We want to add an eight-legged walking spider robot to our science kits: a child of eight or older builds it at the kitchen table, switches it on, and watches it walk over hard floor or short carpet. The mechanism is the lesson, so they must be able to see it work, and they should have something to change afterwards so they can compare how it walks. No tools, glue or soldering at home. Children will grab it while it's running, so give them somewhere to pick it up away from the legs. Plan on 200,000 kits a year.

It runs on one AA cell (IEC LR6, 13.5 to 14.5 mm across, 49.2 to 50.5 mm long), which the child buys and fits. Supply is 1.5 V and the motor power at idle is 0.27 W. I'd like at least 50 mm/s on a flat floor, with the feet lifting 10 mm so that it visibly steps and doesn't shuffle. Walking, it should stay within 190 mm long, 125 mm wide and 95 mm high, and weigh no more than 150 g with the cell in. It has to pass EN 71-1 and EN 62115, and somebody will hold a leg while it's running, so think about that.

We're a toy maker with our own plastics moulding shop. The toolroom can cut 25 moulds for this kit and no more, and the assembly bench is short of hands, so leave to the child whatever a child can do. Factory cost should be around $3.20 without the cell and the box. If a choice saves a tool or a minute at the bench, I want to see it made.

The designer's answer:

**What the brief asks of the machine**

At the 150 g limit the feet carry 1.5 N, so walking hardly loads the pieces. The hard case is a held leg: the whole stall torque then goes through one crank. The other hard limits are 25 moulds, a child's hands, and one 1.5 V cell.

**Decisions**

1. **A six-bar leg.** The simplest leg is fixed to a crank, and its foot goes round in a circle. For 10 mm of lift it moves 10 mm a step, 20 mm a turn, so 50 mm/s needs 150 rpm at the crank. That is a blur, and the motion is the lesson. A Jansen leg steps well but has more links to mould and join. I take a Klann leg: connecting rod, upper rocker, lower rocker and leg. A crank of only 5.3 mm radius gives a 26 mm stride with about 13 mm of lift, and 50 mm/s needs only some 65 rpm. A second knee hole, 19 mm from the hip where the first is at 25, gives a stride of about 41 mm. That is the thing to change and compare.

2. **Two flat gear cases, two legs to a crank.** Eight separate cranks would need eight driven gears. Instead each case holds a 16-tooth middle gear between two 20-tooth crank gears, module 1, and each crank works one leg on each face of the case, half a turn apart. The cases stand 33.5 mm off centre. The outermost finger tabs reach 21.5 mm further, which makes 110 mm of width.

3. **Motor lengthwise, worm first.** The tabs on the inner faces come within 33.5 − 21.5 = 12 mm of the centre plane, so the body has 24 mm between them. A 130-frame motor is 37 mm long with its shaft and can't lie across. It lies along the body, and a worm turns the drive through the right angle and gives 20:1 in one stage. Two spur stages follow: 20 × 30/14 × 28/14 = 85.7. The 30-tooth wheel is only 1.7 mm wide, so that it passes the worm's side with 0.7 mm to spare.

4. **Torque.** With about 40 % passed by the train (an estimate), the motor's rated 0.5 mN·m gives 0.5 × 85.7 × 0.4 = 17 mN·m at the cross shaft, and its 1.9 mN·m stall gives 65. I estimate 9 mN·m for walking and 21 at the worst instant, which is above the rating for a moment but far below stall. Speed is 128 × (1 − 9/65) = 110 rpm at the shaft and 88 at the cranks.
   - Cross shaft, 2 mm square steel: 65/(0.208 × 2³) = 39 MPa at stall.
   - Last acetal pinion: 65/7 = 9.3 N on the tooth, and 9.3/(0.5 × 3 × 0.28) = 22 MPa.
   - Side gears: 65/8 = 8.1 N on a module 1 tooth 5 mm wide, about 6 MPa. That allows the same ABS as the body.

5. **Joints a child can make.** Screws need a tool, and separate rivets would add 32 small pieces. Hip, knee, elbow and upper pivot are therefore 3.3 mm pins moulded on the links and plates, with two ears 5.2 mm across. An eye with two notches goes over the ears at one angle and is held at all working angles. The crank and lower pivot of each leg close last, with 16 pegs that have finger tabs.

6. **Push fits that forgive moulding scatter.** A plain round press 0.1 mm tight would change too much with each mould. Pegs, posts and spigots go between three crush ribs, with pin and ribs held to 0.035 or 0.04 mm. I estimate 30 N for a peg, 21 for a post and 18 for a spigot.

7. **No left-hand and right-hand pieces.** Spigots and sockets alternate on the case plate, so a second plate turned over closes the first: one mould makes all four. The leg is symmetrical about its middle plane, and the other links are straight, so four moulds make 32 links.

8. **Cell on top, in the open.** In line with the gearbox and motor, the cell would make a much longer deck. Above them it lies in a trough where the child can reach it. It slides in aslant and clicks under two lips 12.8 mm apart; a finger pushes it out through a hole in the floor. An arched handle over the trough leaves about 15 mm for a finger. It stands midway between the front and rear hips, which swing up as high as its top.

9. **Contacts wound from wire.** Stamped contacts would need a die each. Wound ones need only a coiler's set-up, which suits the cost aim.

**How each family is made**

- Deck, handle, clip, brace, switch cover, plates, side gears, pegs and timing jig: clear blue ABS, injection moulded, so that the gears can be seen. Links: smoke ABS. Gearbox halves: clear ABS.
- Windows beside each eared pin let the mould form the underside of the ears.
- The gearbox's three gears: acetal, moulded. Worm: nylon, moulded.
- Cross shaft: square steel bar drawn to h9, sawn to 81 mm and nickel plated.
- Foot sleeves: silicone tube, cut to 10 mm; the 3 mm bore stretches over a 3.3 mm toe and gives grip.
- Bought: motor, slide switch, two 2 × 16 mm pins, two 2 × 8 mm tapping screws.

**Leads**

One loop: plus contact, short red lead, switch, long red lead, motor, black lead, minus contact. The clip's arm keeps the long red lead away from the cranks, and ribs on the gearbox hold both motor leads ahead of the tags. The bench solders switch and motor; the contacts have eyes on which the leads are twisted.

**Order of assembly**

1. At the bench: press the worm on the motor and the output gear on the shaft, lay pins, gears and motor in one gearbox half, close it with two screws, solder the leads.
2. The child sets the gearbox on the deck's two pins and snaps the clip over it.
3. Switch and cover go on from above. The two free leads are led up through the deck and twisted on the contacts, which click into the trough's ends. The handle's legs are spread and spring into the deck's side slots.
4. A five-pin jig holds three gears in time in a plate. It is drawn out and a second plate closes the case.
5. Hook the links together, hang four legs on each case and peg them.
6. Push both modules on posts and shaft with their arrows level, the left one after half a turn of its middle gear. Snap in the brace.
7. Push on the sleeves and put in the cell.

Steps 2 to 7 need no tool but the jig.

**Check against the brief**

- Length 190 mm: met. A foot reaches at most about 85.5 mm from the shaft in the long stride, so 171 mm.
- Width 125 mm: met, 110.
- Height 95 mm: met, about 77, and 82 in the long stride.
- Mass 150 g: met, 133 g with the cell.
- One LR6 cell, 1.5 V: met. The trough is 14.8 mm wide for 14.5, the lips stand closer than 13.5, and the contacts, 48.5 mm apart when free, press on even a 49.2 mm cell.
- Idle 0.27 W: met by the motor, 1.5 V × 0.18 A; the gears' drag comes on top.
- 50 mm/s: to be tested. I estimate 70 on a flat floor. Walking on short carpet is to be tested too.
- Lift 10 mm: met, about 13, and 11 in the long stride.
- Visible mechanism, something to change: met by the clear cases and the second knee hole.
- A place to grab away from the legs: not shown. The handle takes a finger and thumb, but the inner hip pins come within about 24 mm ahead of and behind it, only 20.5 − 11 = 9.5 mm farther out than its sides. If a child's hand touches them, the handle must be taller.
- 25 moulds: met, 21 with the jig.
- 200,000 kits a year: not shown. One mould must give 1.6 million legs; cavities and cycle times have to be worked out.
- No tools, glue or soldering at home: met; the jig comes in the kit. Whether an eight-year-old has the strength is to be tested: closing a case takes four spigots, 4 × 18 = 72 N, and half as much again at the limits of the fit.
- EN 71-1 and EN 62115: to be tested. The gears run between plates 5.4 mm apart, but the links are open. Their gaps have to be worked out through a whole turn, and any that can trap a finger widened or guarded.
- $3.20: not costed. One plate mould, unhanded links, ABS side gears, wire contacts and assembly by the child serve it.

- A held leg: missed on the electrical side. Shaft and gear teeth carry the stall: 39 MPa against 235/√3 = 136 for the steel in shear, 22 against about 60 for acetal, 6 against about 40 for ABS. The crank peg takes at least 65 × 20/16/5.3 = 15 N; pegs, pins and links have yet to be worked out at the worst crank angle. The stall also draws 1.7 A through a switch rated 0.5 A and warms the motor until somebody switches it off, as there is no fuse. Before release it must get a switch rated for the stall current and an overload cut-out, proved on a fresh cell with a leg held, that stops the motor before it gets hot. Two things have to be worked out. The cut-out must pass the 0.18 + 1.52 × 21/65 = 0.67 A of the worst instant in walking, which is itself above the present switch's 0.5 A, and for a moment the 1.7 A of every start, yet open at a stall that lasts. A resettable fuse in a lead may not: behind the motor's 1.5/1.7 = 0.88 Ω it gets at most 1.5²/(4 × 0.88) = 0.64 W to heat it. And the stronger switch must fit the deck's well and the cover, or both must be drawn anew round it. The model still has the 0.5 A switch and no cut-out.

A weak spot stays open besides: the output gear's grip alone holds the cross shaft endwise. Acetal relaxes, so the grip that remains has to be worked out; if it is too little, the shaft needs end stops.

design.py (build123d, millimetres) builds the pieces and their assembly, and ends with product, the parts list, where each made piece names the folder of its shop programs. Its other words: bodies: what moves as one, the first standing still; joins: how the copies of a body hold; joints: a tree, each at 0 in the pose drawn; loops: pins that close a linkage; couples: gears, screws, belts and cables; cables: drawn only; order: each copy with the way it comes from, and how far; show: about six seconds of the product at work; yearly: how many are made in a year; spec: the ratings, loads, sizes and flows of such a product; drives: what moves each axis; balances: it walks, flies, swims or balances; tolerances: datums, sizes and fits that matter, by piece. Part 1 of 2:

FILE: design.py
"""Eight-legged walking spider kit: one motor, a worm gearbox, two gear cases and eight six-bar legs."""
from math import acos, atan2, copysign, cos, degrees, pi, radians, sin, sqrt, tan

from build123d import *


DRAFT = 1
PLAY = 0.2  # on the diameter of running fits, and along pins
STEEL_TIGHT, SQUARE_TIGHT = 0.06, 0.08  # pressed on steel at the factory: the worm, and the output gear across its flats
LEAD_IN = 0.3
UP = (Align.CENTER, Align.CENTER, Align.MIN)
DOWN = (Align.CENTER, Align.CENTER, Align.MAX)

# Push fits: a plain pin between three crush ribs, in a hole that clears it. Pin and ribs are each held to FIT_BAND,
# so the fit is 0.03 to 0.17 tight and takes 4 to 13 N for each mm of grip (9 as drawn): a peg 30 N, a post 21, a spigot 18.
TIGHT, HOLE_PLAY, PILOT_PLAY = 0.1, 0.1, 0.05  # on the diameter
FIT_BAND, SPIGOT_BAND = 0.035, 0.04
CRUSH_RIBS, CRUSH_LAND, CRUSH_LEAD = 3, 0.06, 0.4
PEG_GRIP, POST_GRIP, COVER_GRIP = 3.2, 2.2, 1.6

# Linkage: x along the body and height, from the cross shaft
CRANK_X = 18
CRANK_R = 5.3
LOWER_PIVOT = (31.5, -8.7)
UPPER_PIVOT = (15, 16)
ROD_ELBOW = 17
ROD_KNEE = 37.5
LOWER_L = 17.3
UPPER_L = 28.5
KNEE = (25, 0)  # on the leg, from the hip: the short stride, 26 mm with 14 of lift
SPARE_KNEE = (19, 0.8)  # the long stride, 41 mm: the builder hooks the rod in here instead
TOE = (61, -19)
CRANK_AT = {-1: 204, 1: 60}  # the front outer crank peg of each side

# Eared pins and their keyholes
PIN_D = 3.3
EAR_AT, EAR_D, EAR_T = 1.8, 1.6, 1.1
WINDOW_AT, WINDOW_D = 1.9, 2.5
NOTCH_L, NOTCH_W = 5.5, EAR_D + PLAY
PLATE_EAR_ANGLE = 124
KNEE_NOTCH_ANGLE, SPARE_NOTCH_ANGLE = -45, -35  # in either stride all ears stay 33 degrees or more from their notches

# Links
LINK_T = 2.2
EYE_T = 3.4
EYE_RISE, ROD_EYE_RISE = 0.6, 0.1  # the lower rocker swings over the rod's eye as it is hooked on
BLADE_T = 2
HIP_D, KNEE_D, BIG_EYE_D, SMALL_EYE_D = 8.7, 7.8, 8.6, 7.4
ROD_W, LOWER_W, UPPER_W = 6.2, 5.4, 9.6
TOE_D, TOE_L = 3.3, 5
RIB_W, RIB_T = 1.6, 3
LEG_BACK = [(-0.4, 4.3), (10, 5.1), (19, 4.8), (26, 3.6), (36, 0.1), (46.5, -5.7), (55, -11.9), (61.9, -17.9)]
LEG_BELLY = [(60.1, -20.1), (52.8, -14.9), (44.2, -9.9), (35, -6.2), (25.8, -4.1), (12, -3.4), (0.4, -4.3)]
LEG_SPINE = [(0, 0), (11, 0.9), SPARE_KNEE, KNEE, (35.5, -3), (45.3, -7.8), (53.9, -13.4), TOE]
SLEEVE_D, SLEEVE_BORE, SLEEVE_L, SLEEVE_PAST, SLEEVE_ANGLE = 5, 3, 10, 1.9, -38

# Gear cases
CASE_Y = 33.5
CASE_GAP = 5.4
PLATE_T = 2.5
PLATE_FLOOR, PLATE_WAIST = -14.7, 18.7
PLATE_HORN, PLATE_FLANK, PLATE_CORNER = (16.3, 22), (28.8, 10), (37.3, PLATE_FLOOR)
POCKET_DEEP, POCKET_RIM = 1.2, 2.2
POST = (7.5, 13.5)
PUSH_D = 3.4  # posts and pegs
BOSS_D, SPACER_D, SPIGOT_D, SPIGOT_CORE = 5.8, 6.8, 4.2, 1.8
SOCKET_H = 4.4
BRACE_AT = (8, -12.3)
BRACE_D, BRACE_MOUTH, BRACE_TIP_D, BRACE_EYE_W, BRACE_KNOT_D = 3.3, 2.95, 2.9, 1, 3
SIDE_MODULE, MIDDLE_TEETH, CRANK_TEETH, SIDE_FACE, SIDE_BACKLASH = 1, 16, 20, 5, 0.15
CRANK_HUB_D, CRANK_RING_D, MIDDLE_HUB_D, MIDDLE_RING_D = 16, 13.6, 4.8, 11
WEB_T = 1.4
SIDE_HOLE_R, SIDE_HOLE_D, CENTRE_HOLE_D = 4.4, 3.2, 2.4
HUB_SINK, ARROW_W = 0.7, 3.4
JOURNAL_D, FLANGE_D, FLANGE_T, TAB_W, TAB_T, TAB_L = 4.8, 7.8, 1.9, 7.4, 2.2, 8
CRANK_SHANK_L, PIVOT_SHANK_L, PEG_CORE_D = 7.5, 5, 1.4
JIG_L, JIG_W, JIG_T, JIG_PIN_L, JIG_TAB = 52, 2.4, 3.4, 7, (18, 7, 2)

# Levels, outward from the middle of a gear case
PLATE_IN = CASE_GAP / 2
PLATE_OUT = PLATE_IN + PLATE_T
HUB_OUT = PLATE_OUT + PLAY
LINK_IN = HUB_OUT + PLAY
LINK_OUT = LINK_IN + LINK_T
LEG_MID = LINK_OUT + PLAY + EYE_T / 2
PIN_H = EYE_T + 2 * PLAY
CRANK_JOURNAL_L = LINK_T + ROD_EYE_RISE + 2 * PLAY

# Gearbox: 20 x 30/14 x 28/14 = 85.7 to 1, tooth counts
MODULE, BACKLASH, WORM_BACKLASH = 0.5, 0.07, 0.04
WORM_WHEEL_TEETH, PINION_TEETH, STEP_TEETH, OUTPUT_TEETH = 20, 14, 30, 28
WORM_D, WORM_L, WORM_HUB_D, WORM_HUB_L, WORM_LEAD = 5, 8.5, 4, 4.5, pi * MODULE
WORM_END_X = 16
MOTOR_X, MOTOR_Z = 31.5, -2
STEP_AT = (MODULE * (PINION_TEETH + OUTPUT_TEETH) / 2, 0)
WHEEL_Z = MOTOR_Z + (WORM_D + MODULE * WORM_WHEEL_TEETH) / 2
WHEEL_AT = (STEP_AT[0] + sqrt((MODULE * (PINION_TEETH + STEP_TEETH) / 2) ** 2 - WHEEL_Z ** 2), WHEEL_Z)
GEAR_HALF, GEAR_FACE, STEP_FACE, GEAR_HUB_D = 5.4, 3, 1.7, 4.2  # the step gear's wheel runs beside the worm
GEAR_PIN_D, GEAR_PIN_L, GEAR_BORE = 2, 16, 2.15
GEAR_PIN_ROOM = 0.7  # end room, for the longest pin of ISO 2338
SHAFT_W, SHAFT_R, SHAFT_L = 2, 0.4, 81  # drawn to h9 across its flats; the output gear's grip holds it endwise
JOURNAL_HALF, COLLAR_D, GATE_ROOM = 8.6, 5.6, 0.5
BOX_HALF, BOX_WALL = 9, 1.35
BOX_TAIL, BOX_FLOOR, BOX_TOP = -11.5, -10.5, 12.5
WHEEL_ROOM = 0.55  # round the worm wheel's tips
BOX_SCREWS = [(-8.3, -7.3), (27.8, -7.3)]
SCREW_D, SCREW_L, SCREW_HEAD_D, SCREW_HEAD_H, SCREW_SEAT = 2, 8, 3.8, 1.66, 3.2
REGISTER_D, REGISTER_H, REGISTER_PLAY = 3.8, 1, 0.15
SHAFT_BOSS_D, SHAFT_BOSS_END, SHAFT_PASS_D = 7, 14, 2.9
BAND_L = 12.5
LUG_AT, LUG_W, LUG_T, LUG_PIN_D = (13, 11.5), 6, 1.8, 2.6
SLOT_X, SLOT_L, SLOT_W = 11, 19, 6
GUIDE_X, GUIDE_L, GUIDE_T, GUIDE_H = 41, 4.5, 1, 1.8

# Bought units: 130-frame motor, IEC LR6 cell, SS-12F15 slide switch
MOTOR_D, MOTOR_FLATS, MOTOR_CAN, MOTOR_CAP = 20.1, 15.1, 20, 5
MOTOR_BOSS_D, MOTOR_BOSS_H, MOTOR_SHAFT_D, MOTOR_SHAFT_L, MOTOR_L, MOTOR_TAG = 6.1, 1.6, 2, 9, 37, 4
ARM_END, ARM_W = MOTOR_X + MOTOR_CAN + MOTOR_CAP + 0.1, 13
CELL_D, CELL_L, CELL_NUB_D, CELL_NUB_H = 14.3, 50.3, 5.1, 1.2
SWITCH_L, SWITCH_W, SWITCH_H, SWITCH_EARS, SWITCH_EAR_T, SWITCH_HOLES = 10.6, 5.7, 5, 19.5, 0.4, 15
LEVER_W, LEVER_H, SWITCH_TRAVEL, SWITCH_TAG_L = 3, 6.5, 3, 3

# Deck: drawn about its middle plane, which holds the posts; lips and end walls are measured from its top face
DECK_T = 2
DECK_TAIL, DECK_HALF = -49, 14.5
DECK_NOSE = [(-10, DECK_HALF), (14, 16), (30, 14.8), (43, 10.3), (52, 0)]
TROUGH_TAIL, TROUGH_NOSE, TROUGH_HALF, TROUGH_WALL, TROUGH_H, END_WALL_H = -33.5, 23.5, 7.4, 1.4, 10, 14
LIP_L, LIP_IN, LIP_H, LIP_T = 9, 6.4, 11.7, 1.2
TONGUE_L, TONGUE_SLIT, TONGUE_ROOT = 11, 1, 0.15  # each lip stands on a tongue of 9 N/mm; they hold an LR6 cell with 3 to 7 N
PUSH_OUT_X, PUSH_OUT_L, PUSH_OUT_W = -21, 16, 13  # a finger lifts the cell from below
POST_STOP, POST_END = CASE_Y - PLATE_OUT - SOCKET_H, 30.5
GUSSET_T = 1.5
SWITCH_X, WELL_DEEP = -43.2, 7.5
COVER_L, COVER_W, COVER_T, COVER_PIN_D, COVER_PIN_L = 27, 11, 1.8, 2, 4.5
RED_HOLE, BLACK_HOLE, WIRE_HOLE_D, WIRE_D = (-36.2, 5), (34, 11.5), 2, 1.1
CLIP_X, CLIP_W, CLIP_IN, CLIP_T, CLIP_BARB, CLIP_TAB, CLIP_PLAY = 22, 10, 10.4, 1.8, 0.8, 3.4, 0.1
CLIP_HEEL = 4  # each arm bears on the gearbox at this height, so that only its top springs: 8 N free a barb
HANDLE_D, HANDLE_ROOT_D, HANDLE_FOOT, HANDLE_NECK_D, HANDLE_COLLAR_D = 3.6, 4.4, 11.6, 3.5, 5.2
HANDLE_TOP, HANDLE_HALF, HANDLE_JOG = 32, 9.2, (18, 24)
CELL_UP, CELL_SLANT = DECK_T / 2 + CELL_D / 2, 18

# Contacts: half turns of wire as (radius, pitch), from the eye toward the cell.
# Both are drawn free, and reach into the cell by what it squeezes them: 3.5 N, and 1 N on the shortest LR6 cell in the longest trough.
CONTACT_WIRE, CONTACT_SQUEEZE, NECK_R, NECK_PITCH, EYE_R = 0.8, 0.9, 1.6, 0.9, 1.6
NECK_SEAT_D, NECK_MOUTH = 4.15, 3.9  # the neck clicks in
NECK = [(NECK_R, NECK_PITCH)] * 8
DISH = [(2.2, 0), (2.8, 0)] + [(radius, -0.9) for radius in (3.3, 3.8, 4.3)]
PLUS_TURNS = NECK + DISH + [(4.8, 0), (5.3, 0)]
MINUS_TURNS = NECK + [(radius, 0) for radius in (2.4, 3.2, 4, 4.8)] + [(4.8, 2)] + [(radius, 1.6) for radius in (4.3, 3.8, 3.3, 2.8, 2.3)] + [(1.8, 1.1)]


def teeth(module, count, backlash):
    """Outline of a 20 degree involute gear with a tooth on +X."""
    pitch = module * count / 2
    base, tip, root = pitch * cos(radians(20)), pitch + module, pitch - 1.25 * module
    involute = lambda r: tan(acos(base / r)) - acos(base / r)
    half = lambda r: degrees((pi * module / 2 - backlash) / (2 * pitch) + involute(pitch) - involute(max(r, base)))
    at = lambda r, angle: Vector(r, 0).rotate(Axis.Z, angle)
    step = 360 / count
    with BuildSketch() as outline:
        with BuildLine():
            for a in (k * step for k in range(count)):
                for hand in (-1, 1):
                    ThreePointArc(*[at(r, a + hand * half(r)) for r in (base, (base + tip) / 2, tip)])
                    Line(at(root, a + hand * half(root)), at(base, a + hand * half(base)))
                Line(at(tip, a - half(tip)), at(tip, a + half(tip)))
                Line(at(root, a + half(root)), at(root, a + step - half(root)))
        make_face()
    return outline.sketch


def taper(d, length, angle=DRAFT / 2):
    """A round boss or hole with draft: d across at Z = 0, and narrower toward Z = length."""
    with BuildPart() as boss:
        with BuildSketch(Plane.XZ):
            Polygon((0, 0), (d / 2, 0), (d / 2 - abs(length) * tan(radians(angle)), length), (0, length), align=None)
        revolve(axis=Axis.Z)
    return boss.part


def seat(d, depth):
    """A push fit's hole for a pin of d, from Z = 0 to its mouth at Z = depth; its crush ribs slope away at the mouth."""
    crest, lead = (d - TIGHT) / 2, depth - copysign(CRUSH_LEAD, depth)
    with BuildPart() as hole:
        add(taper(d + HOLE_PLAY, depth, -DRAFT / 2))
        with BuildSketch():
            with PolarLocations(crest - CRUSH_LAND / 2, CRUSH_RIBS):
                Polygon((0, 0), (0.5, -0.5), (0.5, 0.5), align=None)
        extrude(amount=depth, mode=Mode.SUBTRACT)
        with BuildSketch(Plane.XZ):
            Polygon((0, 0), (crest, 0), (crest, lead), (d / 2 + 0.15, depth), (0, depth), align=None)
        revolve(axis=Axis.Z)
    return hole.part


def push_pin(d, grip, length):
    """A push fit's pin, down from its shoulder on Z = 0: full size where the ribs grip it, then a pilot that just clears them."""
    land, pilot = CRUSH_LEAD + grip, (d - TIGHT - PILOT_PLAY) / 2
    with BuildPart() as pin:
        with BuildSketch(Plane.XZ):
            Polygon((0, 0), (0, -length), (pilot - LEAD_IN, -length), (pilot, LEAD_IN - length), (pilot, -land - LEAD_IN), (d / 2, -land), (d / 2, 0), align=None)
        revolve(axis=Axis.Z)
    return pin.part


def keyhole(angle=0):
    """A pin's hole, with the two notches that let its ears through."""
    with BuildSketch() as hole:
        Circle((PIN_D + PLAY) / 2)
        SlotOverall(NOTCH_L, NOTCH_W, rotation=angle)
    return hole.sketch


def eared_pin(height):
    """A bayonet pin on Z = 0; its ears lie along X, above height."""
    with BuildPart() as pin:
        add(taper(PIN_D, height + EAR_T + LEAD_IN))
        chamfer(pin.edges().sort_by(Axis.Z)[-1], LEAD_IN)
        with BuildSketch(Plane.XY.offset(height)):
            SlotCenterToCenter(2 * EAR_AT, EAR_D)
        extrude(amount=EAR_T)
    return pin.part


def ear_windows():
    """The two windows beside a pin, through which the mould forms its ears."""
    with BuildSketch() as windows:
        with GridLocations(2 * WINDOW_AT, 0, 2, 1):
            Circle(WINDOW_D / 2)
        Circle(PIN_D / 2, mode=Mode.SUBTRACT)
    return windows.sketch


def make_leg():
    with BuildPart() as leg:
        with BuildSketch():
            with BuildLine():
                Spline(*LEG_BACK)
                Line(LEG_BACK[-1], LEG_BELLY[0])
                Spline(*LEG_BELLY)
                Line(LEG_BELLY[-1], LEG_BACK[0])
            make_face()
        extrude(amount=BLADE_T / 2, both=True)
        with BuildSketch():  # rib on both faces
            with BuildLine():
                Spline(*[(x, y + RIB_W / 2) for x, y in LEG_SPINE])
                Spline(*[(x, y - RIB_W / 2) for x, y in LEG_SPINE])
                for x, y in (LEG_SPINE[0], LEG_SPINE[-1]):
                    Line((x, y - RIB_W / 2), (x, y + RIB_W / 2))
            make_face()
        extrude(amount=RIB_T / 2, both=True)
        with BuildSketch(Location(TOE, SLEEVE_ANGLE)):  # round toe, for the sleeve
            with Locations((-TOE_L / 2, 0)):
                SlotCenterToCenter(TOE_L, TOE_D)
            split(bisect_by=Plane.XZ)
        revolve(axis=Axis(TOE, Vector(1, 0).rotate(Axis.Z, SLEEVE_ANGLE)))
        with BuildSketch():  # eyes
            Circle(HIP_D / 2)
            with Locations(KNEE, SPARE_KNEE):
                Circle(SMALL_EYE_D / 2 - 0.2)
        extrude(amount=EYE_T / 2, both=True)
        with BuildSketch():
            add(keyhole())
            for knee, angle in ((KNEE, KNEE_NOTCH_ANGLE), (SPARE_KNEE, SPARE_NOTCH_ANGLE)):
                with Locations(knee):
                    add(keyhole(angle))
        extrude(amount=EYE_T, both=True, mode=Mode.SUBTRACT)
    return leg.part


def make_connecting_rod():
    pins = [(ROD_ELBOW, 0), (ROD_KNEE, 0)]
    with BuildPart() as rod:
        with BuildSketch():
            Rectangle(ROD_KNEE, ROD_W, align=(Align.MIN, Align.CENTER))
            with Locations(pins[0]):
                Circle(SMALL_EYE_D / 2)
            with Locations(pins[1]):
                Circle(KNEE_D / 2)
            with Locations(*pins):
                add(ear_windows(), mode=Mode.SUBTRACT)
        extrude(amount=LINK_T)
        Cylinder(BIG_EYE_D / 2, LINK_T + ROD_EYE_RISE, align=UP)
        Hole((JOURNAL_D + PLAY) / 2)
        with Locations(*[(x, y, LINK_T) for x, y in pins]):
            add(eared_pin(PIN_H))
    return rod.part


def make_upper_rocker():
    root, hip = SMALL_EYE_D / 2 - 0.1, KNEE_D / 2 - 0.1
    with BuildPart() as rocker:
        with BuildSketch():
            with BuildLine():
                for side in (-1, 1):
                    ThreePointArc((0, side * root), (UPPER_L / 2, side * UPPER_W / 2), (UPPER_L, side * hip))
                Line((0, -root), (0, root))
                RadiusArc((UPPER_L, hip), (UPPER_L, -hip), hip)
            make_face()
            with Locations((UPPER_L, 0)):
                Circle(KNEE_D / 2)
                add(ear_windows(), mode=Mode.SUBTRACT)
        extrude(amount=LINK_T)
        Cylinder(SMALL_EYE_D / 2, LINK_T + EYE_RISE, align=UP)
        extrude(keyhole(), EYE_T, mode=Mode.SUBTRACT)
        with Locations((UPPER_L, 0, LINK_T)):
            add(eared_pin(PIN_H))
    return rocker.part


def make_lower_rocker():
    """Its notches lie along it: it fits either way up, and lets go only in line with the rod, to which it works at 37 to 77 degrees."""
    with BuildPart() as rocker:
        Box(LOWER_L, LOWER_W, BLADE_T, align=(Align.MIN, Align.CENTER, Align.CENTER))
        Cylinder(BIG_EYE_D / 2, EYE_T)
        Hole((JOURNAL_D + PLAY) / 2)
        with Locations((LOWER_L, 0)):
            Cylinder(SMALL_EYE_D / 2, EYE_T)
        with BuildSketch():
            with Locations((LOWER_L, 0)):
                add(keyhole())
        extrude(amount=EYE_T, both=True, mode=Mode.SUBTRACT)
    return rocker.part


def make_foot_sleeve():
    with BuildPart() as sleeve:  # as cut
        Cylinder(SLEEVE_D / 2, SLEEVE_L, align=UP)
        Hole(SLEEVE_BORE / 2)
    return sleeve.part


def peg(journal, shank):
    """A peg with its shoulder on Z = 0: the shank below, journal, flange and finger tab above."""
    with BuildPart() as part:
        add(push_pin(PUSH_D, PEG_GRIP, shank))
        with Locations((0, 0, journal)):
            add(taper(JOURNAL_D, -journal))
            Cylinder(FLANGE_D / 2, FLANGE_T, align=UP)
        with BuildSketch(Plane.XY.offset(journal + FLANGE_T)):
            Rectangle(TAB_W, TAB_T)
        extrude(amount=TAB_L, taper=DRAFT)
        fillet(part.edges().filter_by(Axis.Y).group_by(Axis.Z)[-1], 2.8)
        with Locations((0, 0, -shank)):
            add(taper(PEG_CORE_D, shank + journal), mode=Mode.SUBTRACT)  # cored against sinks
    return part.part


def make_crank_peg():
    return peg(CRANK_JOURNAL_L, CRANK_SHANK_L)


def make_pivot_peg():
    return peg(PIN_H, PIVOT_SHANK_L)


def both(point):
    return [(-point[0], point[1]), point]


SPIGOTS, SOCKETS = [POST, both(LOWER_PIVOT)[0]], [both(POST)[0], LOWER_PIVOT]
PLATE_PINS = [Location((hand * UPPER_PIVOT[0], UPPER_PIVOT[1]), hand * PLATE_EAR_ANGLE) for hand in (-1, 1)]
PLATE_PIN_H = LINK_OUT + EYE_RISE + PLAY - PLATE_OUT


def make_case_plate():
    """Inner face on Z = 0. Spigots and sockets alternate, so that a second plate, turned over, closes the case."""
    cranks = both((CRANK_X, 0))
    with BuildSketch() as outline:
        with BuildLine():
            for hand in (0, 1):
                ThreePointArc(both(PLATE_HORN)[hand], both(PLATE_FLANK)[hand], both(PLATE_CORNER)[hand])
            ThreePointArc(both(PLATE_HORN)[0], (0, PLATE_WAIST), PLATE_HORN)
            Line(*both(PLATE_CORNER))
        make_face()
        fillet(outline.vertices().group_by(Axis.Y)[0], 5.5)
        fillet(outline.vertices().group_by(Axis.Y)[-1], 3)
    with BuildSketch() as pockets:
        add(offset(outline.sketch, -POCKET_RIM, mode=Mode.PRIVATE))
        for places, radius in ((cranks, 10.4), ([(0, 0)], 4.8), (both(POST), 5.4), (both(LOWER_PIVOT), 5.3), (both(BRACE_AT), 4)):
            with Locations(*places):
                Circle(radius, mode=Mode.SUBTRACT)
        for hand in (-1, 1):  # lands and ribs between the pockets
            Polygon(*[(hand * x, y) for x, y in ((7.5, 21), (7.5, 9), (17, 8), (23, 21))][::hand], align=None, mode=Mode.SUBTRACT)
            for x, y, angle in ((27, 6, 35), (27, -7, -35), (9.5, -8, 50), (6, 0, 0)):
                with Locations((hand * x, y)):
                    Rectangle(9, 2, rotation=hand * angle, mode=Mode.SUBTRACT)
        offset(amount=-0.7)
        offset(amount=0.7)
    with BuildPart() as plate:
        extrude(outline.sketch, PLATE_T)
        with Locations((0, 0, PLATE_T - POCKET_DEEP)):
            add(extrude(pockets.sketch, POCKET_DEEP, mode=Mode.PRIVATE), mode=Mode.SUBTRACT)
        for places, high in ((both(POST), SOCKET_H), (both(LOWER_PIVOT), LINK_OUT - PLATE_OUT), ([(0, 0)], 1)):
            with BuildSketch(Plane.XY.offset(PLATE_T)):
                with Locations(*places):
                    Circle((BOSS_D if places[0][0] else SPACER_D) / 2)
            extrude(amount=high, taper=DRAFT)
        with Locations(*SPIGOTS, *SOCKETS):
            add(taper(SPACER_D, -PLATE_IN, DRAFT))
        with Locations(*SPIGOTS):
            Cylinder(SPIGOT_D / 2, CASE_GAP - PLAY, align=DOWN)
        chamfer(plate.edges().group_by(Axis.Z)[0], LEAD_IN)
        with Locations(*SPIGOTS):
            add(taper(SPIGOT_CORE, -CASE_GAP, -DRAFT / 2), mode=Mode.SUBTRACT)
        with Locations(*SOCKETS):
            add(seat(SPIGOT_D, -PLATE_IN), mode=Mode.SUBTRACT)
        with Locations(*both(POST)):
            add(seat(PUSH_D, PLATE_T + SOCKET_H), mode=Mode.SUBTRACT)
        with Locations(*both(LOWER_PIVOT)):
            add(seat(PUSH_D, LINK_OUT - PLATE_IN), mode=Mode.SUBTRACT)
        with Locations(*cranks):
            Hole((CRANK_HUB_D + 1.5 * PLAY) / 2)
        Hole((MIDDLE_HUB_D + 1.5 * PLAY) / 2)
        with BuildSketch():
            with Locations(*PLATE_PINS):
                add(ear_windows())
            for x, y in both(BRACE_AT):  # snap notches for the brace
                with Locations((x, y)):
                    Circle(BRACE_D / 2 + 0.05)
                Polygon((x - BRACE_MOUTH / 2, y), (x - BRACE_MOUTH / 2, y - 1.4), (x - BRACE_D / 2 - 0.2, PLATE_FLOOR),
                        (x + BRACE_D / 2 + 0.2, PLATE_FLOOR), (x + BRACE_MOUTH / 2, y - 1.4), (x + BRACE_MOUTH / 2, y), align=None)
        extrude(amount=PLATE_T, mode=Mode.SUBTRACT)
        with Locations(*[Pos(0, 0, PLATE_T) * place for place in PLATE_PINS]):
            add(eared_pin(PLATE_PIN_H))
    return plate.part


def make_crank_gear():
    peg_holes, side_holes = both((CRANK_R, 0)), [(0, -SIDE_HOLE_R), (0, SIDE_HOLE_R)]
    with BuildSketch(Plane.XY.offset(WEB_T / 2)) as pockets:
        Circle(CRANK_RING_D / 2)
        with Locations(*peg_holes, *side_holes):
            Circle(2.7, mode=Mode.SUBTRACT)
        Circle(2.3, mode=Mode.SUBTRACT)
        Rectangle(2 * CRANK_R, 1.8, mode=Mode.SUBTRACT)
        offset(amount=-0.6)
        offset(amount=0.6)
    with BuildPart() as gear:
        extrude(teeth(SIDE_MODULE, CRANK_TEETH, SIDE_BACKLASH), SIDE_FACE / 2, taper=DRAFT / 2)
        with Locations((0, 0, SIDE_FACE / 2)):
            add(taper(CRANK_HUB_D, HUB_OUT - SIDE_FACE / 2))
        chamfer(gear.edges().sort_by(Axis.Z)[-1], LEAD_IN)
        extrude(pockets.sketch, HUB_OUT, dir=(0, 0, 1), taper=-DRAFT, mode=Mode.SUBTRACT)
        with BuildSketch(Plane.XY.offset(HUB_OUT)):  # the rod runs on rim and peg bosses; the gate's scar lies below them
            Circle(CRANK_RING_D / 2)
            with Locations(*peg_holes):
                Circle(2.7, mode=Mode.SUBTRACT)
            offset(amount=-0.6)
            offset(amount=0.6)
        extrude(amount=-HUB_SINK, mode=Mode.SUBTRACT)
        with Locations(Rot(0, 0, 0), Rot(0, 0, 180)), Locations((-CRANK_R, 0)):
            add(seat(PUSH_D, HUB_OUT), mode=Mode.SUBTRACT)
        add(taper(CENTRE_HOLE_D, HUB_OUT, -DRAFT / 2), mode=Mode.SUBTRACT)
        with BuildSketch():  # half closed, so that neither peg nor jig goes into the wrong pair
            with Locations(*side_holes):
                Circle(SIDE_HOLE_D / 2)
            Rectangle(CRANK_HUB_D, 2 * SIDE_HOLE_R - 1, mode=Mode.SUBTRACT)
        extrude(amount=HUB_OUT, taper=-DRAFT / 2, mode=Mode.SUBTRACT)
        mirror(about=Plane.XY)
    return gear.part


def square_bore(width, half):
    """Half of a bore for the square shaft, from Z = 0 up, with its lead-in."""
    with BuildPart() as bore:
        with BuildSketch():
            RectangleRounded(width, width, SHAFT_R - 0.1)
        extrude(amount=half - LEAD_IN)
        extrude(bore.faces().sort_by(Axis.Z)[-1], LEAD_IN, taper=-30)
    return bore.part


def make_middle_gear():
    with BuildPart() as gear:
        extrude(teeth(SIDE_MODULE, MIDDLE_TEETH, SIDE_BACKLASH).rotate(Axis.Z, 180 / MIDDLE_TEETH), SIDE_FACE / 2, taper=DRAFT / 2)
        with BuildSketch(Plane.XY.offset(WEB_T / 2)):
            Circle(MIDDLE_RING_D / 2)
            Circle(MIDDLE_HUB_D / 2, mode=Mode.SUBTRACT)
            with PolarLocations(0, 2, angular_range=180):
                Rectangle(MIDDLE_RING_D + 1, 1, mode=Mode.SUBTRACT)
            with PolarLocations(SHAFT_W / 2, 2):  # timing arrows: they point at the cranks' peg holes when these stand in one line
                Polygon((0, -ARROW_W / 2), (MIDDLE_RING_D / 2, 0), (0, ARROW_W / 2), align=None, mode=Mode.SUBTRACT)
        extrude(amount=SIDE_FACE, mode=Mode.SUBTRACT)
        add(taper(MIDDLE_HUB_D + 0.05, HUB_OUT))
        chamfer(gear.edges().sort_by(Axis.Z)[-1], LEAD_IN)
        add(square_bore(SHAFT_W + PLAY / 2, HUB_OUT), mode=Mode.SUBTRACT)
        mirror(about=Plane.XY)
    return gear.part


def make_timing_jig():
    """Holds a case's three gears in time while they are laid in: four pins for the peg holes, a square one for the middle gear."""
    pin_r, square = (PUSH_D - TIGHT - PLAY) / 2, SHAFT_W - PLAY / 2
    with BuildPart() as jig:
        with BuildSketch():
            with Locations((0, -JIG_W / 2)):
                RectangleRounded(JIG_L, JIG_W, 1)
        extrude(amount=JIG_T / 2, both=True)
        with BuildSketch():  # finger tab
            with Locations((0, -JIG_W / 2)):
                Rectangle(*JIG_TAB[:2], align=(Align.CENTER, Align.MAX))
            fillet(vertices().group_by(Axis.Y)[0], 2.5)
        extrude(amount=JIG_TAB[2] / 2, both=True)
        with Locations(*both((CRANK_X - CRANK_R, 0)), *both((CRANK_X + CRANK_R, 0))):
            Cylinder(pin_r, JIG_PIN_L, rotation=(-90, 0, 0), align=UP)
        with BuildSketch(Plane.XZ):
            RectangleRounded(square, square, SHAFT_R)
        extrude(amount=-JIG_PIN_L)
        chamfer(jig.edges().group_by(Axis.Y)[-1], LEAD_IN)
    return jig.part


def make_cross_shaft():
    with BuildPart() as shaft:
        with BuildSketch():
            RectangleRounded(SHAFT_W, SHAFT_W, SHAFT_R)
        extrude(amount=SHAFT_L / 2, both=True)
        chamfer(shaft.faces().filter_by(Axis.Z).edges(), 0.2)
    return shaft.part


def make_output_gear():
    with BuildPart() as gear:
        extrude(teeth(MODULE, OUTPUT_TEETH, BACKLASH), GEAR_FACE / 2)
        add(taper(GEAR_HUB_D + 0.1, JOURNAL_HALF))  # runs in the gearbox wall
        chamfer(gear.edges().sort_by(Axis.Z)[-1], LEAD_IN)
        mirror(about=Plane.XY)
        add(taper(COLLAR_D, GEAR_HALF))  # takes the end thrust off the gate's scar
        with Locations(Rot(0, 0, 0), Rot(180, 0, 0)):
            add(square_bore(SHAFT_W - SQUARE_TIGHT, JOURNAL_HALF), mode=Mode.SUBTRACT)
    return gear.part


def make_step_gear():
    with BuildPart() as gear:  # wheel and pinion in one
        add(taper(GEAR_HUB_D, GEAR_HALF))
        with BuildSketch(Plane.XY.offset(-GEAR_HALF)):
            add(teeth(MODULE, STEP_TEETH, BACKLASH))
        extrude(amount=STEP_FACE)
        with BuildSketch(Plane.XY.offset(STEP_FACE - GEAR_HALF)):
            add(teeth(MODULE, PINION_TEETH, BACKLASH))
        extrude(amount=GEAR_HALF)
        for length in (-GEAR_HALF, GEAR_HALF):
            add(taper(GEAR_BORE, length, -DRAFT / 2), mode=Mode.SUBTRACT)
    return gear.part


def make_worm_wheel():
    with BuildPart() as gear:
        add(taper(GEAR_HUB_D, GEAR_HALF))
        extrude(teeth(MODULE, WORM_WHEEL_TEETH, BACKLASH), GEAR_FACE / 2, both=True)
        extrude(teeth(MODULE, PINION_TEETH, BACKLASH), -GEAR_HALF)
        for length in (-GEAR_HALF, GEAR_HALF):
            add(taper(GEAR_BORE, length, -DRAFT / 2), mode=Mode.SUBTRACT)
    return gear.part


def make_worm():
    """Single start, right hand; a groove crosses +X at Z = 0. The hub lies below."""
    tip, root = WORM_D / 2 + MODULE, WORM_D / 2 - 1.25 * MODULE
    gap = lambda r: WORM_LEAD / 4 + WORM_BACKLASH / 2 + (r - WORM_D / 2) * tan(radians(20))
    with BuildPart() as thread:
        with BuildSketch(Plane.XZ):
            Polygon((root, -gap(root)), (tip + 0.1, -gap(tip + 0.1)), (tip + 0.1, gap(tip + 0.1)), (root, gap(root)), align=None)
        sweep(path=Helix(WORM_LEAD, WORM_LEAD, WORM_D / 2, mode=Mode.PRIVATE), is_frenet=True)
    with BuildPart() as worm:
        Cylinder(tip, WORM_L, align=UP, rotation=(0, 0, 45))
        for turn in range(-1, int(WORM_L / WORM_LEAD) + 1):
            with Locations((0, 0, turn * WORM_LEAD)):
                add(thread.part, mode=Mode.SUBTRACT)
        Cylinder(WORM_HUB_D / 2, WORM_HUB_L, align=DOWN)
        Hole((MOTOR_SHAFT_D - STEEL_TIGHT) / 2)
    return worm.part


def motor_outline(grow):
    """The 130 frame across its shaft, flats facing Y."""
    with BuildSketch() as outline:
        Circle(MOTOR_D / 2 + grow)
        Rectangle(2 * MOTOR_D, MOTOR_FLATS + 2 * grow, mode=Mode.INTERSECT)
    return outline.sketch


def gearbox_outline(inset=0.0):
    with BuildSketch() as outline:
        with Locations((BOX_TAIL + inset, BOX_FLOOR + inset)):
            Rectangle(MOTOR_X - BOX_TAIL - 2 * inset, BOX_TOP - BOX_FLOOR - 2 * inset, align=Align.MIN)
        fillet(outline.vertices().group_by(Axis.X)[0], 3 - inset)
    return outline.sketch


def motor_room(hand, grow, start, end, lean):
    """Half of the motor's outline, grown, from x = start to end; its ends lean in by lean degrees."""
    with BuildPart() as room:
        with BuildSketch(Plane((start, MOTOR_Z, 0), x_dir=(0, 1, 0), z_dir=(1, 0, 0))):
            add(motor_outline(grow))
        extrude(amount=end - start)
        with BuildSketch():
            with Locations((start, MOTOR_Z)):
                Rectangle(end - start, 2 * MOTOR_D, align=(Align.MIN, Align.CENTER))
        extrude(amount=hand * MOTOR_D, taper=lean, mode=Mode.INTERSECT)
    return room.part


def gearbox_lug(hand):
    """The lug that takes a pin of the deck."""
    x, z = LUG_AT[0], hand * LUG_AT[1]
    root = hand * (BOX_HALF - 1)
    with BuildPart() as lug:
        with BuildSketch(Plane.XZ.offset(-BOX_TOP)):
            Polygon((x - 3.6, root), (x + 3.6, root), (x + 2.9, z + hand * 0.6), (x - 2.9, z + hand * 0.6), align=None)
        extrude(amount=LUG_T, dir=(0, -1, 0))
        with Locations(Location((x, BOX_TOP, z), (90, 0, 0))):
            Cylinder(LUG_W / 2, LUG_T, align=UP)
            Hole((LUG_PIN_D + PLAY) / 2)
        with BuildSketch(Plane.XY.offset(root)):
            with Locations((x, BOX_TOP - 0.08)):
                Rectangle(2 * LUG_W, LUG_T - 0.08, align=(Align.CENTER, Align.MAX))
        extrude(amount=hand * 2 * LUG_W, taper=DRAFT / 2, mode=Mode.INTERSECT)
    return lug.part


def gearbox_half(hand):
    """One half, open at Z = 0. X is the body's length and Y its height; hand 1 lies toward +Z, hand -1 toward -Z."""
    ends, room = UP if hand > 0 else DOWN, BOX_HALF - BOX_WALL
    with BuildPart() as half:
        extrude(gearbox_outline(), hand * BOX_HALF, taper=DRAFT / 2)
        add(motor_room(hand, BOX_HALF - MOTOR_FLATS / 2, MOTOR_X - BOX_WALL, MOTOR_X + BAND_L, DRAFT / 2))
        extrude(gearbox_outline(BOX_WALL), hand * room, taper=DRAFT / 2, mode=Mode.SUBTRACT)
        add(motor_room(hand, room - MOTOR_FLATS / 2, MOTOR_X - 0.08, ARM_END, DRAFT / 2), mode=Mode.SUBTRACT)
        with Locations(WHEEL_AT):  # the roof is hollowed over the worm wheel
            Cylinder(MODULE * (WORM_WHEEL_TEETH / 2 + 1) + WHEEL_ROOM, GEAR_FACE / 2 + WHEEL_ROOM, align=ends, mode=Mode.SUBTRACT)
        with Locations((MOTOR_X, MOTOR_Z)):
            Cylinder(MOTOR_BOSS_D / 2 + 0.05, 2 * BOX_WALL + 1, rotation=(0, 90, 0), mode=Mode.SUBTRACT)
        with Locations((0, 0, hand * BOX_HALF)):
            add(taper(SHAFT_BOSS_D, hand * (SHAFT_BOSS_END - BOX_HALF), 10))
        with Locations((0, 0, hand * (GEAR_HALF + PLAY))):
            Cylinder(GEAR_HUB_D / 2 + 1.3, room - GEAR_HALF, align=ends)
            add(taper(GEAR_HUB_D + PLAY, hand * (JOURNAL_HALF - GEAR_HALF + (GATE_ROOM if hand > 0 else 0))), mode=Mode.SUBTRACT)
            add(taper(SHAFT_PASS_D, hand * SHAFT_BOSS_END, -DRAFT / 2), mode=Mode.SUBTRACT)
        with Locations(*[(x, y, hand * (GEAR_HALF + PLAY)) for x, y in (STEP_AT, WHEEL_AT)]):
            Cylinder(GEAR_HUB_D / 2 + 0.2, room - GEAR_HALF, align=ends)
            Cylinder(GEAR_PIN_D / 2 + 0.03, (GEAR_PIN_L + GEAR_PIN_ROOM) / 2 - GEAR_HALF - PLAY, align=ends, mode=Mode.SUBTRACT)
        with Locations((SLOT_X, BOX_FLOOR)):  # slot under the gears
            Box(SLOT_L, 2 * BOX_WALL + 1, SLOT_W, mode=Mode.SUBTRACT)
        add(gearbox_lug(hand))
    return half.part


def make_gearbox_case():
    """The half that takes the screws' threads."""
    with BuildPart() as case:
        add(gearbox_half(-1))
        with BuildSketch():
            with Locations(*BOX_SCREWS):
                Circle(2.6)
        extrude(amount=BOX_WALL - BOX_HALF - 0.3, taper=-DRAFT / 2)
        with Locations(*BOX_SCREWS):
            Cylinder(REGISTER_D / 2, REGISTER_H, align=UP)  # spigots set the halves to each other
        with Locations(*[(x, y, REGISTER_H) for x, y in BOX_SCREWS]):
            add(taper(0.83 * SCREW_D, -SCREW_L), mode=Mode.SUBTRACT)
        with BuildSketch(Plane.XY.offset(0.5 - BOX_HALF)):  # two pairs of ribs hold the leads ahead of the motor's tags
            with Locations((GUIDE_X, MOTOR_Z)), GridLocations(0, 2 * MOTOR_TAG, 1, 2), GridLocations(0, WIRE_D + GUIDE_T, 1, 2):
                Rectangle(GUIDE_L, GUIDE_T)
        extrude(amount=-GUIDE_H - 0.5)
    return case.part


def make_gearbox_lid():
    """The half under the screws' heads; its arm reaches behind the motor's cap."""
    with BuildPart() as lid:
        add(gearbox_half(1))
        with BuildSketch():
            with Locations(*BOX_SCREWS):
                Circle(3)
        extrude(amount=BOX_HALF - 0.5, taper=-DRAFT / 2)
        with BuildSketch(Plane.XY.offset(BOX_HALF)):
            with Locations((MOTOR_X + BAND_L - 1, MOTOR_Z)):
                Rectangle(ARM_END + BOX_WALL - MOTOR_X - BAND_L + 1, ARM_W, align=(Align.MIN, Align.CENTER))
        extrude(amount=-BOX_WALL)
        with Locations((ARM_END, MOTOR_Z, BOX_HALF - BOX_WALL)):
            Box(BOX_WALL, ARM_W, 2.4, align=(Align.MIN, Align.CENTER, Align.MAX))
        with Locations(*BOX_SCREWS):
            Cylinder((REGISTER_D + REGISTER_PLAY) / 2, REGISTER_H + PLAY, align=UP, mode=Mode.SUBTRACT)
            Hole(SCREW_D / 2 + 0.15)
        with BuildSketch(Plane.XY.offset(SCREW_SEAT)):
            with Locations(*BOX_SCREWS):
                Circle(SCREW_HEAD_D / 2 + 0.15)
        extrude(amount=BOX_HALF, taper=-DRAFT / 2, mode=Mode.SUBTRACT)
    return lid.part


def make_motor_can():
    with BuildPart() as can:
        extrude(motor_outline(0), -MOTOR_CAN)
        fillet(can.faces().sort_by(Axis.Z)[-1].edges(), 0.9)
        Cylinder(MOTOR_BOSS_D / 2, MOTOR_BOSS_H, align=UP)
        Hole(MOTOR_SHAFT_D / 2 + 0.02)
        with Locations(*[(3.5, side * MOTOR_FLATS / 2, -MOTOR_CAN / 2) for side in (-1, 1)]):
            Box(2, 1, 6, mode=Mode.SUBTRACT)  # lances that hold the magnets
    return can.part


def make_motor_cap():
    with BuildPart() as cap:
        extrude(motor_outline(0), -MOTOR_CAP)
        fillet(cap.faces().sort_by(Axis.Z)[0].edges(), 0.8)
        with Locations((0, 0, -MOTOR_CAP)):
            Cylinder(4.9, 2.2, align=DOWN)
        Hole(MOTOR_SHAFT_D / 2 + 0.02)
        with Locations(*[(side * MOTOR_TAG, MOTOR_FLATS / 2, -MOTOR_CAP / 2) for side in (-1, 1)]):
            Box(0.4, 4, 2)  # terminals
    return cap.part


def make_motor_shaft():
    with BuildPart() as shaft:
        with Locations((0, 0, MOTOR_SHAFT_L)):
            Cylinder(MOTOR_SHAFT_D / 2, MOTOR_L, align=DOWN)
        chamfer(shaft.edges().filter_by(GeomType.CIRCLE), 0.2)
    return shaft.part


def make_gear_pin():
    with BuildPart() as pin:
        Cylinder(GEAR_PIN_D / 2, GEAR_PIN_L, align=UP)
        chamfer(pin.edges().filter_by(GeomType.CIRCLE), 0.2)
    return pin.part


def make_screw():
    with BuildPart() as screw:
        with BuildSketch(Plane.XZ):
            Polygon((0, -SCREW_L), (0.2, -SCREW_L), (SCREW_D / 2, 1.6 - SCREW_L), (SCREW_D / 2, 0), (SCREW_HEAD_D / 2, 0),
                    (SCREW_HEAD_D / 2, 0.96), (1.3, SCREW_HEAD_H), (0, SCREW_HEAD_H), align=None)
        revolve(axis=Axis.Z)
        with Locations((0, 0, SCREW_HEAD_H)), PolarLocations(0, 2, angular_range=180):
            Box(2, 0.5, 1.6, mode=Mode.SUBTRACT)
    return screw.part


def make_cell():
    with BuildPart() as cell:
        Cylinder(CELL_D / 2, CELL_L - CELL_NUB_H, align=UP)
        chamfer(cell.edges().filter_by(GeomType.CIRCLE), 0.4)
        Cylinder(CELL_NUB_D / 2, CELL_L, align=UP)
    return cell.part


def make_switch_body():
    """Ears on Z = 0, travel along Y."""
    with BuildPart() as body:
        Box(SWITCH_W, SWITCH_L, SWITCH_H, align=DOWN)
        with BuildSketch():
            RectangleRounded(SWITCH_W, SWITCH_EARS, 1.5)
            with GridLocations(0, SWITCH_HOLES, 1, 2):
                Circle(COVER_PIN_D / 2 + 0.15, mode=Mode.SUBTRACT)
        extrude(amount=SWITCH_EAR_T)
        Box(LEVER_W + 0.1, LEVER_W + SWITCH_TRAVEL + 0.1, 4, mode=Mode.SUBTRACT)
        with Locations((0, 0, -SWITCH_H)), GridLocations(0, SWITCH_TRAVEL, 1, 3):
            Box(1.6, 0.4, SWITCH_TAG_L, align=DOWN)
    return body.part


def make_switch_lever():
    with BuildPart() as lever:
        with Locations((0, 0, -1.95)):
            Box(LEVER_W, LEVER_W, LEVER_H + 1.95, align=UP)
        with Locations((0, 0, LEVER_H)), GridLocations(0, 0.8, 1, 3):
            Box(LEVER_W, 0.3, 0.4, mode=Mode.SUBTRACT)
    return lever.part


def make_switch_cover():
    with BuildPart() as cover:
        with BuildSketch():
            RectangleRounded(COVER_W, COVER_L, 3.6)
        extrude(amount=COVER_T)
        chamfer(cover.faces().sort_by(Axis.Z)[-1].edges(), 0.5)
        with BuildSketch(Plane.XY.offset(COVER_T)):  # raised border
            RectangleRounded(COVER_W - 2, COVER_L - 2, 3.4)
            RectangleRounded(COVER_W - 4.2, COVER_L - 4.2, 2.3, mode=Mode.SUBTRACT)
        extrude(amount=0.8)
        with BuildSketch():  # bed for the switch's ears
            RectangleRounded(SWITCH_W + PLAY, SWITCH_EARS + PLAY, 1.5)
        extrude(amount=SWITCH_EAR_T, mode=Mode.SUBTRACT)
        Box(LEVER_W + 0.6, LEVER_W + SWITCH_TRAVEL + 0.6, 3 * COVER_T, mode=Mode.SUBTRACT)
        with GridLocations(0, SWITCH_HOLES, 1, 2):
            Cylinder(COVER_PIN_D / 2, SWITCH_EAR_T, align=UP)
            add(push_pin(COVER_PIN_D, COVER_GRIP, COVER_PIN_L))
    return cover.part


def mirrored_y(point):
    return [(point[0], -point[1]), point]


def post():
    """A post for a gear case, along +Y; the end of its gusset stops the case."""
    wall, stop = TROUGH_HALF + TROUGH_WALL, POST_STOP
    with BuildPart() as arm:
        with BuildSketch():
            with Locations((0, wall - 0.6)):
                Rectangle(GUSSET_T, stop - wall + 0.6, align=(Align.CENTER, Align.MIN))
        extrude(amount=TROUGH_H, taper=DRAFT / 2)
        with BuildSketch(Plane.YZ):
            Polygon((0, 0), (stop, 0), (stop, 3), (wall, TROUGH_H - 0.5), (0, TROUGH_H - 0.5), align=None)
        extrude(amount=GUSSET_T, both=True, mode=Mode.INTERSECT)
        with BuildSketch(Plane.XZ.offset(-stop)):
            Circle(PUSH_D / 2)
        extrude(amount=stop - BOX_HALF - 0.5)
        with Locations(Location((0, stop, 0), (90, 0, 0))):
            add(push_pin(PUSH_D, POST_GRIP, POST_END - stop))
    return arm.part


def lip_window():
    """The window under a lip of the trough, through which the mould forms it."""
    with BuildPart() as window:
        for z, length, inner, outer in ((-DECK_T / 2, LIP_L + 1.7, LIP_IN - 1.3, TROUGH_HALF + 0.23), (DECK_T / 2 + LIP_H - LIP_T, LIP_L + 0.4, LIP_IN - 0.6, TROUGH_HALF + 0.11)):
            with BuildSketch(Plane.XY.offset(z)):
                with Locations((0, inner)):
                    Rectangle(length, outer - inner, align=(Align.CENTER, Align.MIN))
        loft()
    return window.part


def make_deck():
    top, outer = DECK_T / 2, TROUGH_HALF + TROUGH_WALL
    middle, length = (TROUGH_TAIL + TROUGH_NOSE) / 2, TROUGH_NOSE - TROUGH_TAIL
    with BuildPart() as deck:
        with BuildSketch() as outline:
            with BuildLine():
                Spline(*DECK_NOSE, tangents=[(1, 0), (0, -1)])
                Polyline(DECK_NOSE[0], (DECK_TAIL, DECK_HALF), (DECK_TAIL, 0), DECK_NOSE[-1])
            make_face()
            fillet(outline.vertices().group_by(Axis.X)[0].sort_by(Axis.Y)[-1], 4.5)
            mirror(about=Plane.XZ)
        extrude(amount=top, both=True)
        # cell trough, for IEC LR6
        with BuildSketch(Plane.XY.offset(top)):
            with Locations((middle, 0)):
                Rectangle(length + 2 * TROUGH_WALL, 2 * outer)
        extrude(amount=END_WALL_H, taper=DRAFT / 2)
        with BuildSketch(Plane.XY.offset(top)):
            with Locations((middle, 0)):
                Rectangle(length, 2 * TROUGH_HALF)
        extrude(amount=END_WALL_H, taper=-DRAFT / 2, mode=Mode.SUBTRACT)
        with BuildSketch(Plane.XZ):  # the sides are lower than the ends; a slit on each side frees the lips' tongues
            low, lip, tongue = top + TROUGH_H - 1, top + LIP_H, TONGUE_L / 2
            slit = [(tongue + TONGUE_SLIT + 0.1, low), (tongue + TONGUE_SLIT, top), (tongue, top), (tongue - 0.15, lip)]
            Polygon((TROUGH_TAIL + 3, low), *[(-x, z) for x, z in slit], *slit[::-1],
                    (TROUGH_NOSE - 3, low), (TROUGH_NOSE - 1, top + END_WALL_H), (TROUGH_TAIL + 1, top + END_WALL_H), align=None)
        extrude(amount=outer, both=True, mode=Mode.SUBTRACT)
        with BuildSketch(Plane.YZ):  # lips, and the tongues' thicker roots
            Polygon((LIP_IN, lip - LIP_T), (outer - 0.5, lip - LIP_T), (outer - 0.5, lip), (TROUGH_HALF, lip), (LIP_IN, lip - LIP_T + 0.4), align=None)
            Polygon((outer - 0.5, top), (outer + TONGUE_ROOT, top), (outer - TONGUE_ROOT, lip), (outer - 0.5, lip), align=None)
            mirror(about=Plane.YZ)
        extrude(amount=LIP_L / 2, both=True)
        with PolarLocations(0, 2):
            add(lip_window(), mode=Mode.SUBTRACT)
        for wall in (TROUGH_TAIL - TROUGH_WALL / 2, TROUGH_NOSE + TROUGH_WALL / 2):  # slots for the contacts' necks
            with BuildSketch(Plane.YZ.offset(wall)):
                with Locations((0, CELL_UP)):
                    Circle(NECK_SEAT_D / 2)
                mouth = NECK_MOUTH / 2
                Polygon((-mouth, CELL_UP), (mouth, CELL_UP), (mouth, CELL_UP + 2), (2.6, top + END_WALL_H), (-2.6, top + END_WALL_H), (-mouth, CELL_UP + 2), align=None)
            extrude(amount=TROUGH_WALL, both=True, mode=Mode.SUBTRACT)
        with Locations(*[Location((x, 0), turn) for x in (-POST[0], POST[0]) for turn in (0, 180)]):
            add(post())
        # underneath: pins for the gearbox, well for the switch
        with Locations(*[(x, y, -top) for x, y in mirrored_y(LUG_AT)]):
            Cylinder(LUG_PIN_D / 2, 2.8, align=DOWN)
        with BuildSketch(Plane.XY.offset(-top)):
            with Locations((SWITCH_X, 0)):
                RectangleRounded(SWITCH_W + 2.9, SWITCH_L + 2.9, 1)
                SlotCenterToCenter(SWITCH_HOLES, 4.8, rotation=90)
        extrude(amount=-WELL_DEEP, taper=DRAFT / 2)
        with BuildSketch(Plane.XY.offset(top)):
            with Locations((SWITCH_X, 0)):
                Rectangle(SWITCH_W + PLAY, SWITCH_L + PLAY)
                Rectangle(COVER_W, WIRE_D + 2 * PLAY, align=(Align.MAX, Align.CENTER))  # lets the soldered lead in from the tail
        extrude(amount=-WELL_DEEP - DECK_T, taper=-DRAFT / 2, mode=Mode.SUBTRACT)
        with Locations((SWITCH_X + SWITCH_W / 2, 1.5, -top - WELL_DEEP)):  # way out for the wires
            Box(5, 6, 9, mode=Mode.SUBTRACT)
        with Locations((SWITCH_X, 0, -top)), GridLocations(0, SWITCH_HOLES, 1, 2):
            add(seat(COVER_PIN_D, DECK_T), mode=Mode.SUBTRACT)
            add(taper(COVER_PIN_D + HOLE_PLAY, -WELL_DEEP, -DRAFT / 2), mode=Mode.SUBTRACT)
        with BuildSketch():
            with Locations(RED_HOLE, BLACK_HOLE):
                Circle(WIRE_HOLE_D / 2)
            with Locations(BLACK_HOLE):  # the black lead is pressed in from the edge
                Rectangle(WIRE_D, DECK_HALF, align=(Align.CENTER, Align.MIN))
            with Locations((PUSH_OUT_X, 0)):
                SlotOverall(PUSH_OUT_L, PUSH_OUT_W)
            with Locations(*mirrored_y((CLIP_X, (outer + CLIP_IN + CLIP_T + CLIP_PLAY) / 2))):
                Rectangle(CLIP_W + 0.4, CLIP_IN + CLIP_T + CLIP_PLAY - outer)
            with Locations(*mirrored_y((0, HANDLE_FOOT + 3))):
                SlotCenterToCenter(6, HANDLE_NECK_D + PLAY, rotation=90)
        extrude(amount=top, both=True, mode=Mode.SUBTRACT)
    return deck.part


def make_gearbox_clip():
    """Drawn across the body: X is the width, Y the height from the cross shaft."""
    out, floor, ledge = CLIP_IN + CLIP_T, BOX_FLOOR, POST[1] + DECK_T / 2 + CLIP_PLAY
    barb, heel, tip = out + CLIP_PLAY + CLIP_BARB, BOX_HALF + CLIP_PLAY / 2, ledge + CLIP_TAB
    with BuildPart() as clip:
        with BuildSketch() as section:
            Polygon((0, floor - CLIP_T), (out, floor - CLIP_T), (out, ledge), (barb, ledge), (barb, ledge + 0.6), (out - 0.2, tip), (CLIP_IN, tip),
                    (CLIP_IN, CLIP_HEEL + 2), (heel, CLIP_HEEL + 0.5), (heel, CLIP_HEEL - 0.5), (CLIP_IN, CLIP_HEEL - 0.8), (CLIP_IN, floor), (0, floor), align=None)
            fillet(section.vertices().filter_by(lambda v: abs(v.X - out) < 0.01 and v.Y < 0), CLIP_T + 1)
            fillet(section.vertices().filter_by(lambda v: abs(v.X - CLIP_IN) < 0.01 and v.Y < 0), 1)
            mirror(about=Plane.YZ)
        extrude(amount=CLIP_W / 2, taper=DRAFT / 2)
        mirror(about=Plane.XY)
        with BuildSketch(Plane.YZ):  # the tabs' corners are round
            with Locations((tip, 0)):
                RectangleRounded(2 * (tip - floor), CLIP_W, 2.2, align=(Align.MAX, Align.CENTER))
        extrude(amount=2 * barb, both=True, mode=Mode.INTERSECT)
    return clip.part

def make_handle():
    """Drawn across the body, Y up from the deck's middle plane."""
    top = DECK_T / 2
    corners = [(HANDLE_FOOT, top), (HANDLE_FOOT, HANDLE_JOG[0]), (HANDLE_HALF, HANDLE_JOG[1]), (HANDLE_HALF, HANDLE_TOP)]
    with BuildPart() as handle:
        with BuildLine() as arch:
            FilletPolyline(*corners, *[(-x, y) for x, y in corners[::-1]], radius=4)
        with BuildSketch(Plane.XZ.offset(-top)):
            with Locations((HANDLE_FOOT, 0)):
                Circle(HANDLE_D / 2)
        sweep(path=arch.line)
        collar, neck, under = HANDLE_COLLAR_D / 2, HANDLE_NECK_D / 2, -top - PLAY
        for x in (-HANDLE_FOOT, HANDLE_FOOT):  # button, neck, collar and flared leg
            with BuildSketch():
                Polygon(*[(x + r, y) for r, y in ((0, under - 1.8), (neck - 0.2, under - 1.8), (collar, under - 0.8), (collar, under), (neck, under),
                                                  (neck, top), (collar, top), (collar, top + 1.2), (HANDLE_ROOT_D / 2, top + 1.2),
                                                  (HANDLE_D / 2 - 0.05, HANDLE_JOG[0] - 1), (0, HANDLE_JOG[0] - 1))], align=None)
            revolve(axis=Axis((x, 0, 0), (0, 1, 0)))
    return handle.part


def make_brace():
    x, bar = BRACE_AT[0], CASE_Y - PLATE_OUT - 5.5
    step, end = CASE_Y + PLATE_IN - 0.6, CASE_Y + PLATE_OUT
    r, tip, inner, outer = BRACE_D / 2, BRACE_TIP_D / 2, CASE_Y - PLATE_OUT - 0.15, CASE_Y - PLATE_IN + 0.15
    with BuildPart() as brace:
        with BuildSketch():  # two triangles, tip to tip
            Polygon((0, 0), (2.2, 0), (2.2, 2.5), (x + 1.2, bar - 1), (x + 1.2, bar + 1.2), (0, bar + 1.2), align=None)
            Polygon((0, 4.5), (x - 1.5, bar - 1.4), (0, bar - 1.4), align=None, mode=Mode.SUBTRACT)
            mirror(about=Plane.YZ)
            mirror(about=Plane.XZ)
        extrude(amount=1.2, both=True)
        Cylinder(BRACE_KNOT_D / 2, 2 * BRACE_KNOT_D, rotation=(0, 90, 0))  # knot where they meet
        for hand in (-1, 1):  # pins snap into the inner plate, which a bead on each side holds; their tips only lie in the outer plate's notches
            for side in (-1, 1):
                with BuildSketch():
                    Polygon(*[(hand * x + dr, side * y) for dr, y in (
                        (0, bar - 2), (r, bar - 2), (r, inner - 1.2), (r + 0.4, inner - 0.6), (r + 0.4, inner), (r, inner), (r, outer), (r + 0.4, outer),
                        (r + 0.4, outer + 0.6), (r, outer + 1.2), (r, step), (tip, step + 0.4), (tip, end - 0.4), (tip - 0.4, end), (0, end))][::side], align=None)
                revolve(axis=Axis((hand * x, 0, 0), (0, 1, 0)))
        with BuildSketch():  # an eye lets each pin squeeze through its notch
            root, bridge = bar + 1.2, end - 1.2
            with GridLocations(2 * x, root + bridge, 2, 2):
                SlotOverall(bridge - root, BRACE_EYE_W, rotation=90)
        extrude(amount=BRACE_D, both=True, mode=Mode.SUBTRACT)
    return brace.part


def contact(turns):
    """An eye for the lead below Z = 0, then wire wound about Z in half turns."""
    points = [Vector(NECK_R + NECK_PITCH * (1 - a / 360), EYE_R * sin(radians(a)), EYE_R * (cos(radians(a)) - 1)) for a in range(90, 361, 30)]
    for k, (radius, pitch) in enumerate(turns):
        centre, z = points[-1].X - radius * (-1) ** k, points[-1].Z
        points += [Vector(centre + radius * cos(pi * (k + i / 6)), radius * sin(pi * (k + i / 6)), z + pitch * i / 12) for i in range(1, 7)]
    with BuildPart() as wire:
        with BuildLine() as path:
            Spline(*points)
        with BuildSketch(Plane(path.line @ 0, z_dir=path.line % 0)):
            Circle(CONTACT_WIRE / 2)
        sweep(path=path.line, is_frenet=True)
    return wire.part


def make_plus_contact():
    return contact(PLUS_TURNS)


def make_minus_contact():
    return contact(MINUS_TURNS)


def heading(a, b):
    return degrees(atan2(b.Y - a.Y, b.X - a.X))


def apex(a, from_a, b, from_b):
    """The joint at these distances from a and b, on the left of the line between them."""
    span = (b - a).length
    corner = degrees(acos((from_a ** 2 + span ** 2 - from_b ** 2) / (2 * from_a * span)))
    return a + Vector(from_a, 0).rotate(Axis.Z, heading(a, b) + corner)


def meshing(angle, count, toward, mate):
    """Where a tooth of the mating gear stands, if one of this gear stands at angle."""
    return toward + 180 + 180 / mate - (angle - toward) * count / mate


class Limb:
    """One leg: side -1 or 1 in y, face 1 outside or -1 inside its gear case, end 1 at the nose or -1 at the tail."""

    def __init__(self, side, face, end):
        self.side, self.out, self.end = side, side * face, end
        self.name = " ".join(("right" if side < 0 else "left", "outer" if face > 0 else "inner", "front" if end > 0 else "rear"))
        self.lower, self.upper = Vector(LOWER_PIVOT), Vector(UPPER_PIVOT)
        self.crank = Vector(CRANK_X, 0) + Vector(face * CRANK_R, 0).rotate(Axis.Z, end * CRANK_AT[side])
        self.elbow = apex(self.crank, ROD_ELBOW, self.lower, LOWER_L)
        self.knee = self.crank + (self.elbow - self.crank) * (ROD_KNEE / ROD_ELBOW)
        self.hip = apex(self.upper, UPPER_L, self.knee, KNEE[0])
        self.toe = self.hip + Vector(TOE).rotate(Axis.Z, heading(self.hip, self.knee))
        self.shin = heading(self.hip, self.knee) + SLEEVE_ANGLE
        self.sole = self.toe + Vector(SLEEVE_PAST, 0).rotate(Axis.Z, self.shin)

    def at(self, joint, level):
        return Vector(self.end * joint.X, self.side * CASE_Y + self.out * level, SHAFT_Z + joint.Y)

    def way(self, angle):
        return Vector(self.end * cos(radians(angle)), 0, sin(radians(angle)))

    def place(self, joint, level, angle, normal=None):
        return Location(Plane(self.at(joint, level), x_dir=self.way(angle), z_dir=(0, normal or self.out, 0)))


LIMBS = [Limb(side, face, end) for side in (-1, 1) for face in (1, -1) for end in (1, -1)]
# The body is drawn level on its lowest foot
SHAFT_Z = max(SLEEVE_D / 2 * abs(cos(radians(limb.shin))) - limb.sole.Y for limb in LIMBS)
DECK_Z = SHAFT_Z + POST[1]
CELL_Z = DECK_Z + CELL_UP
SHAFT_ANGLE = (180 - CRANK_AT[-1]) * CRANK_TEETH / MIDDLE_TEETH  # 0 as timed: arrows level, outer pegs inward
STEP_ANGLE = meshing(SHAFT_ANGLE, OUTPUT_TEETH, 0, PINION_TEETH)
WHEEL_ANGLE = meshing(STEP_ANGLE, STEP_TEETH, heading(Vector(STEP_AT), Vector(WHEEL_AT)), PINION_TEETH)
WORM_X = WORM_END_X + WORM_L
WORM_ANGLE = (WHEEL_ANGLE - 270) * WORM_WHEEL_TEETH - 360 * (WORM_X - WHEEL_AT[0]) / WORM_LEAD
NECK_L, DISH_L = (abs(sum(pitch / 2 for _, pitch in turns)) for turns in (NECK, DISH))
PLUS_X = TROUGH_TAIL + CONTACT_WIRE / 2 + DISH_L - NECK_L
MINUS_X = TROUGH_NOSE - CONTACT_WIRE / 2 + NECK_L
CELL_X = PLUS_X + NECK_L + CONTACT_WIRE / 2 - CONTACT_SQUEEZE + CELL_L


def across(point, y=0.0, angle=0.0):
    """A place on an axis across the body; point is (x, height) from the cross shaft."""
    return Location((point[0], y, SHAFT_Z + point[1]), (90, 0, angle))
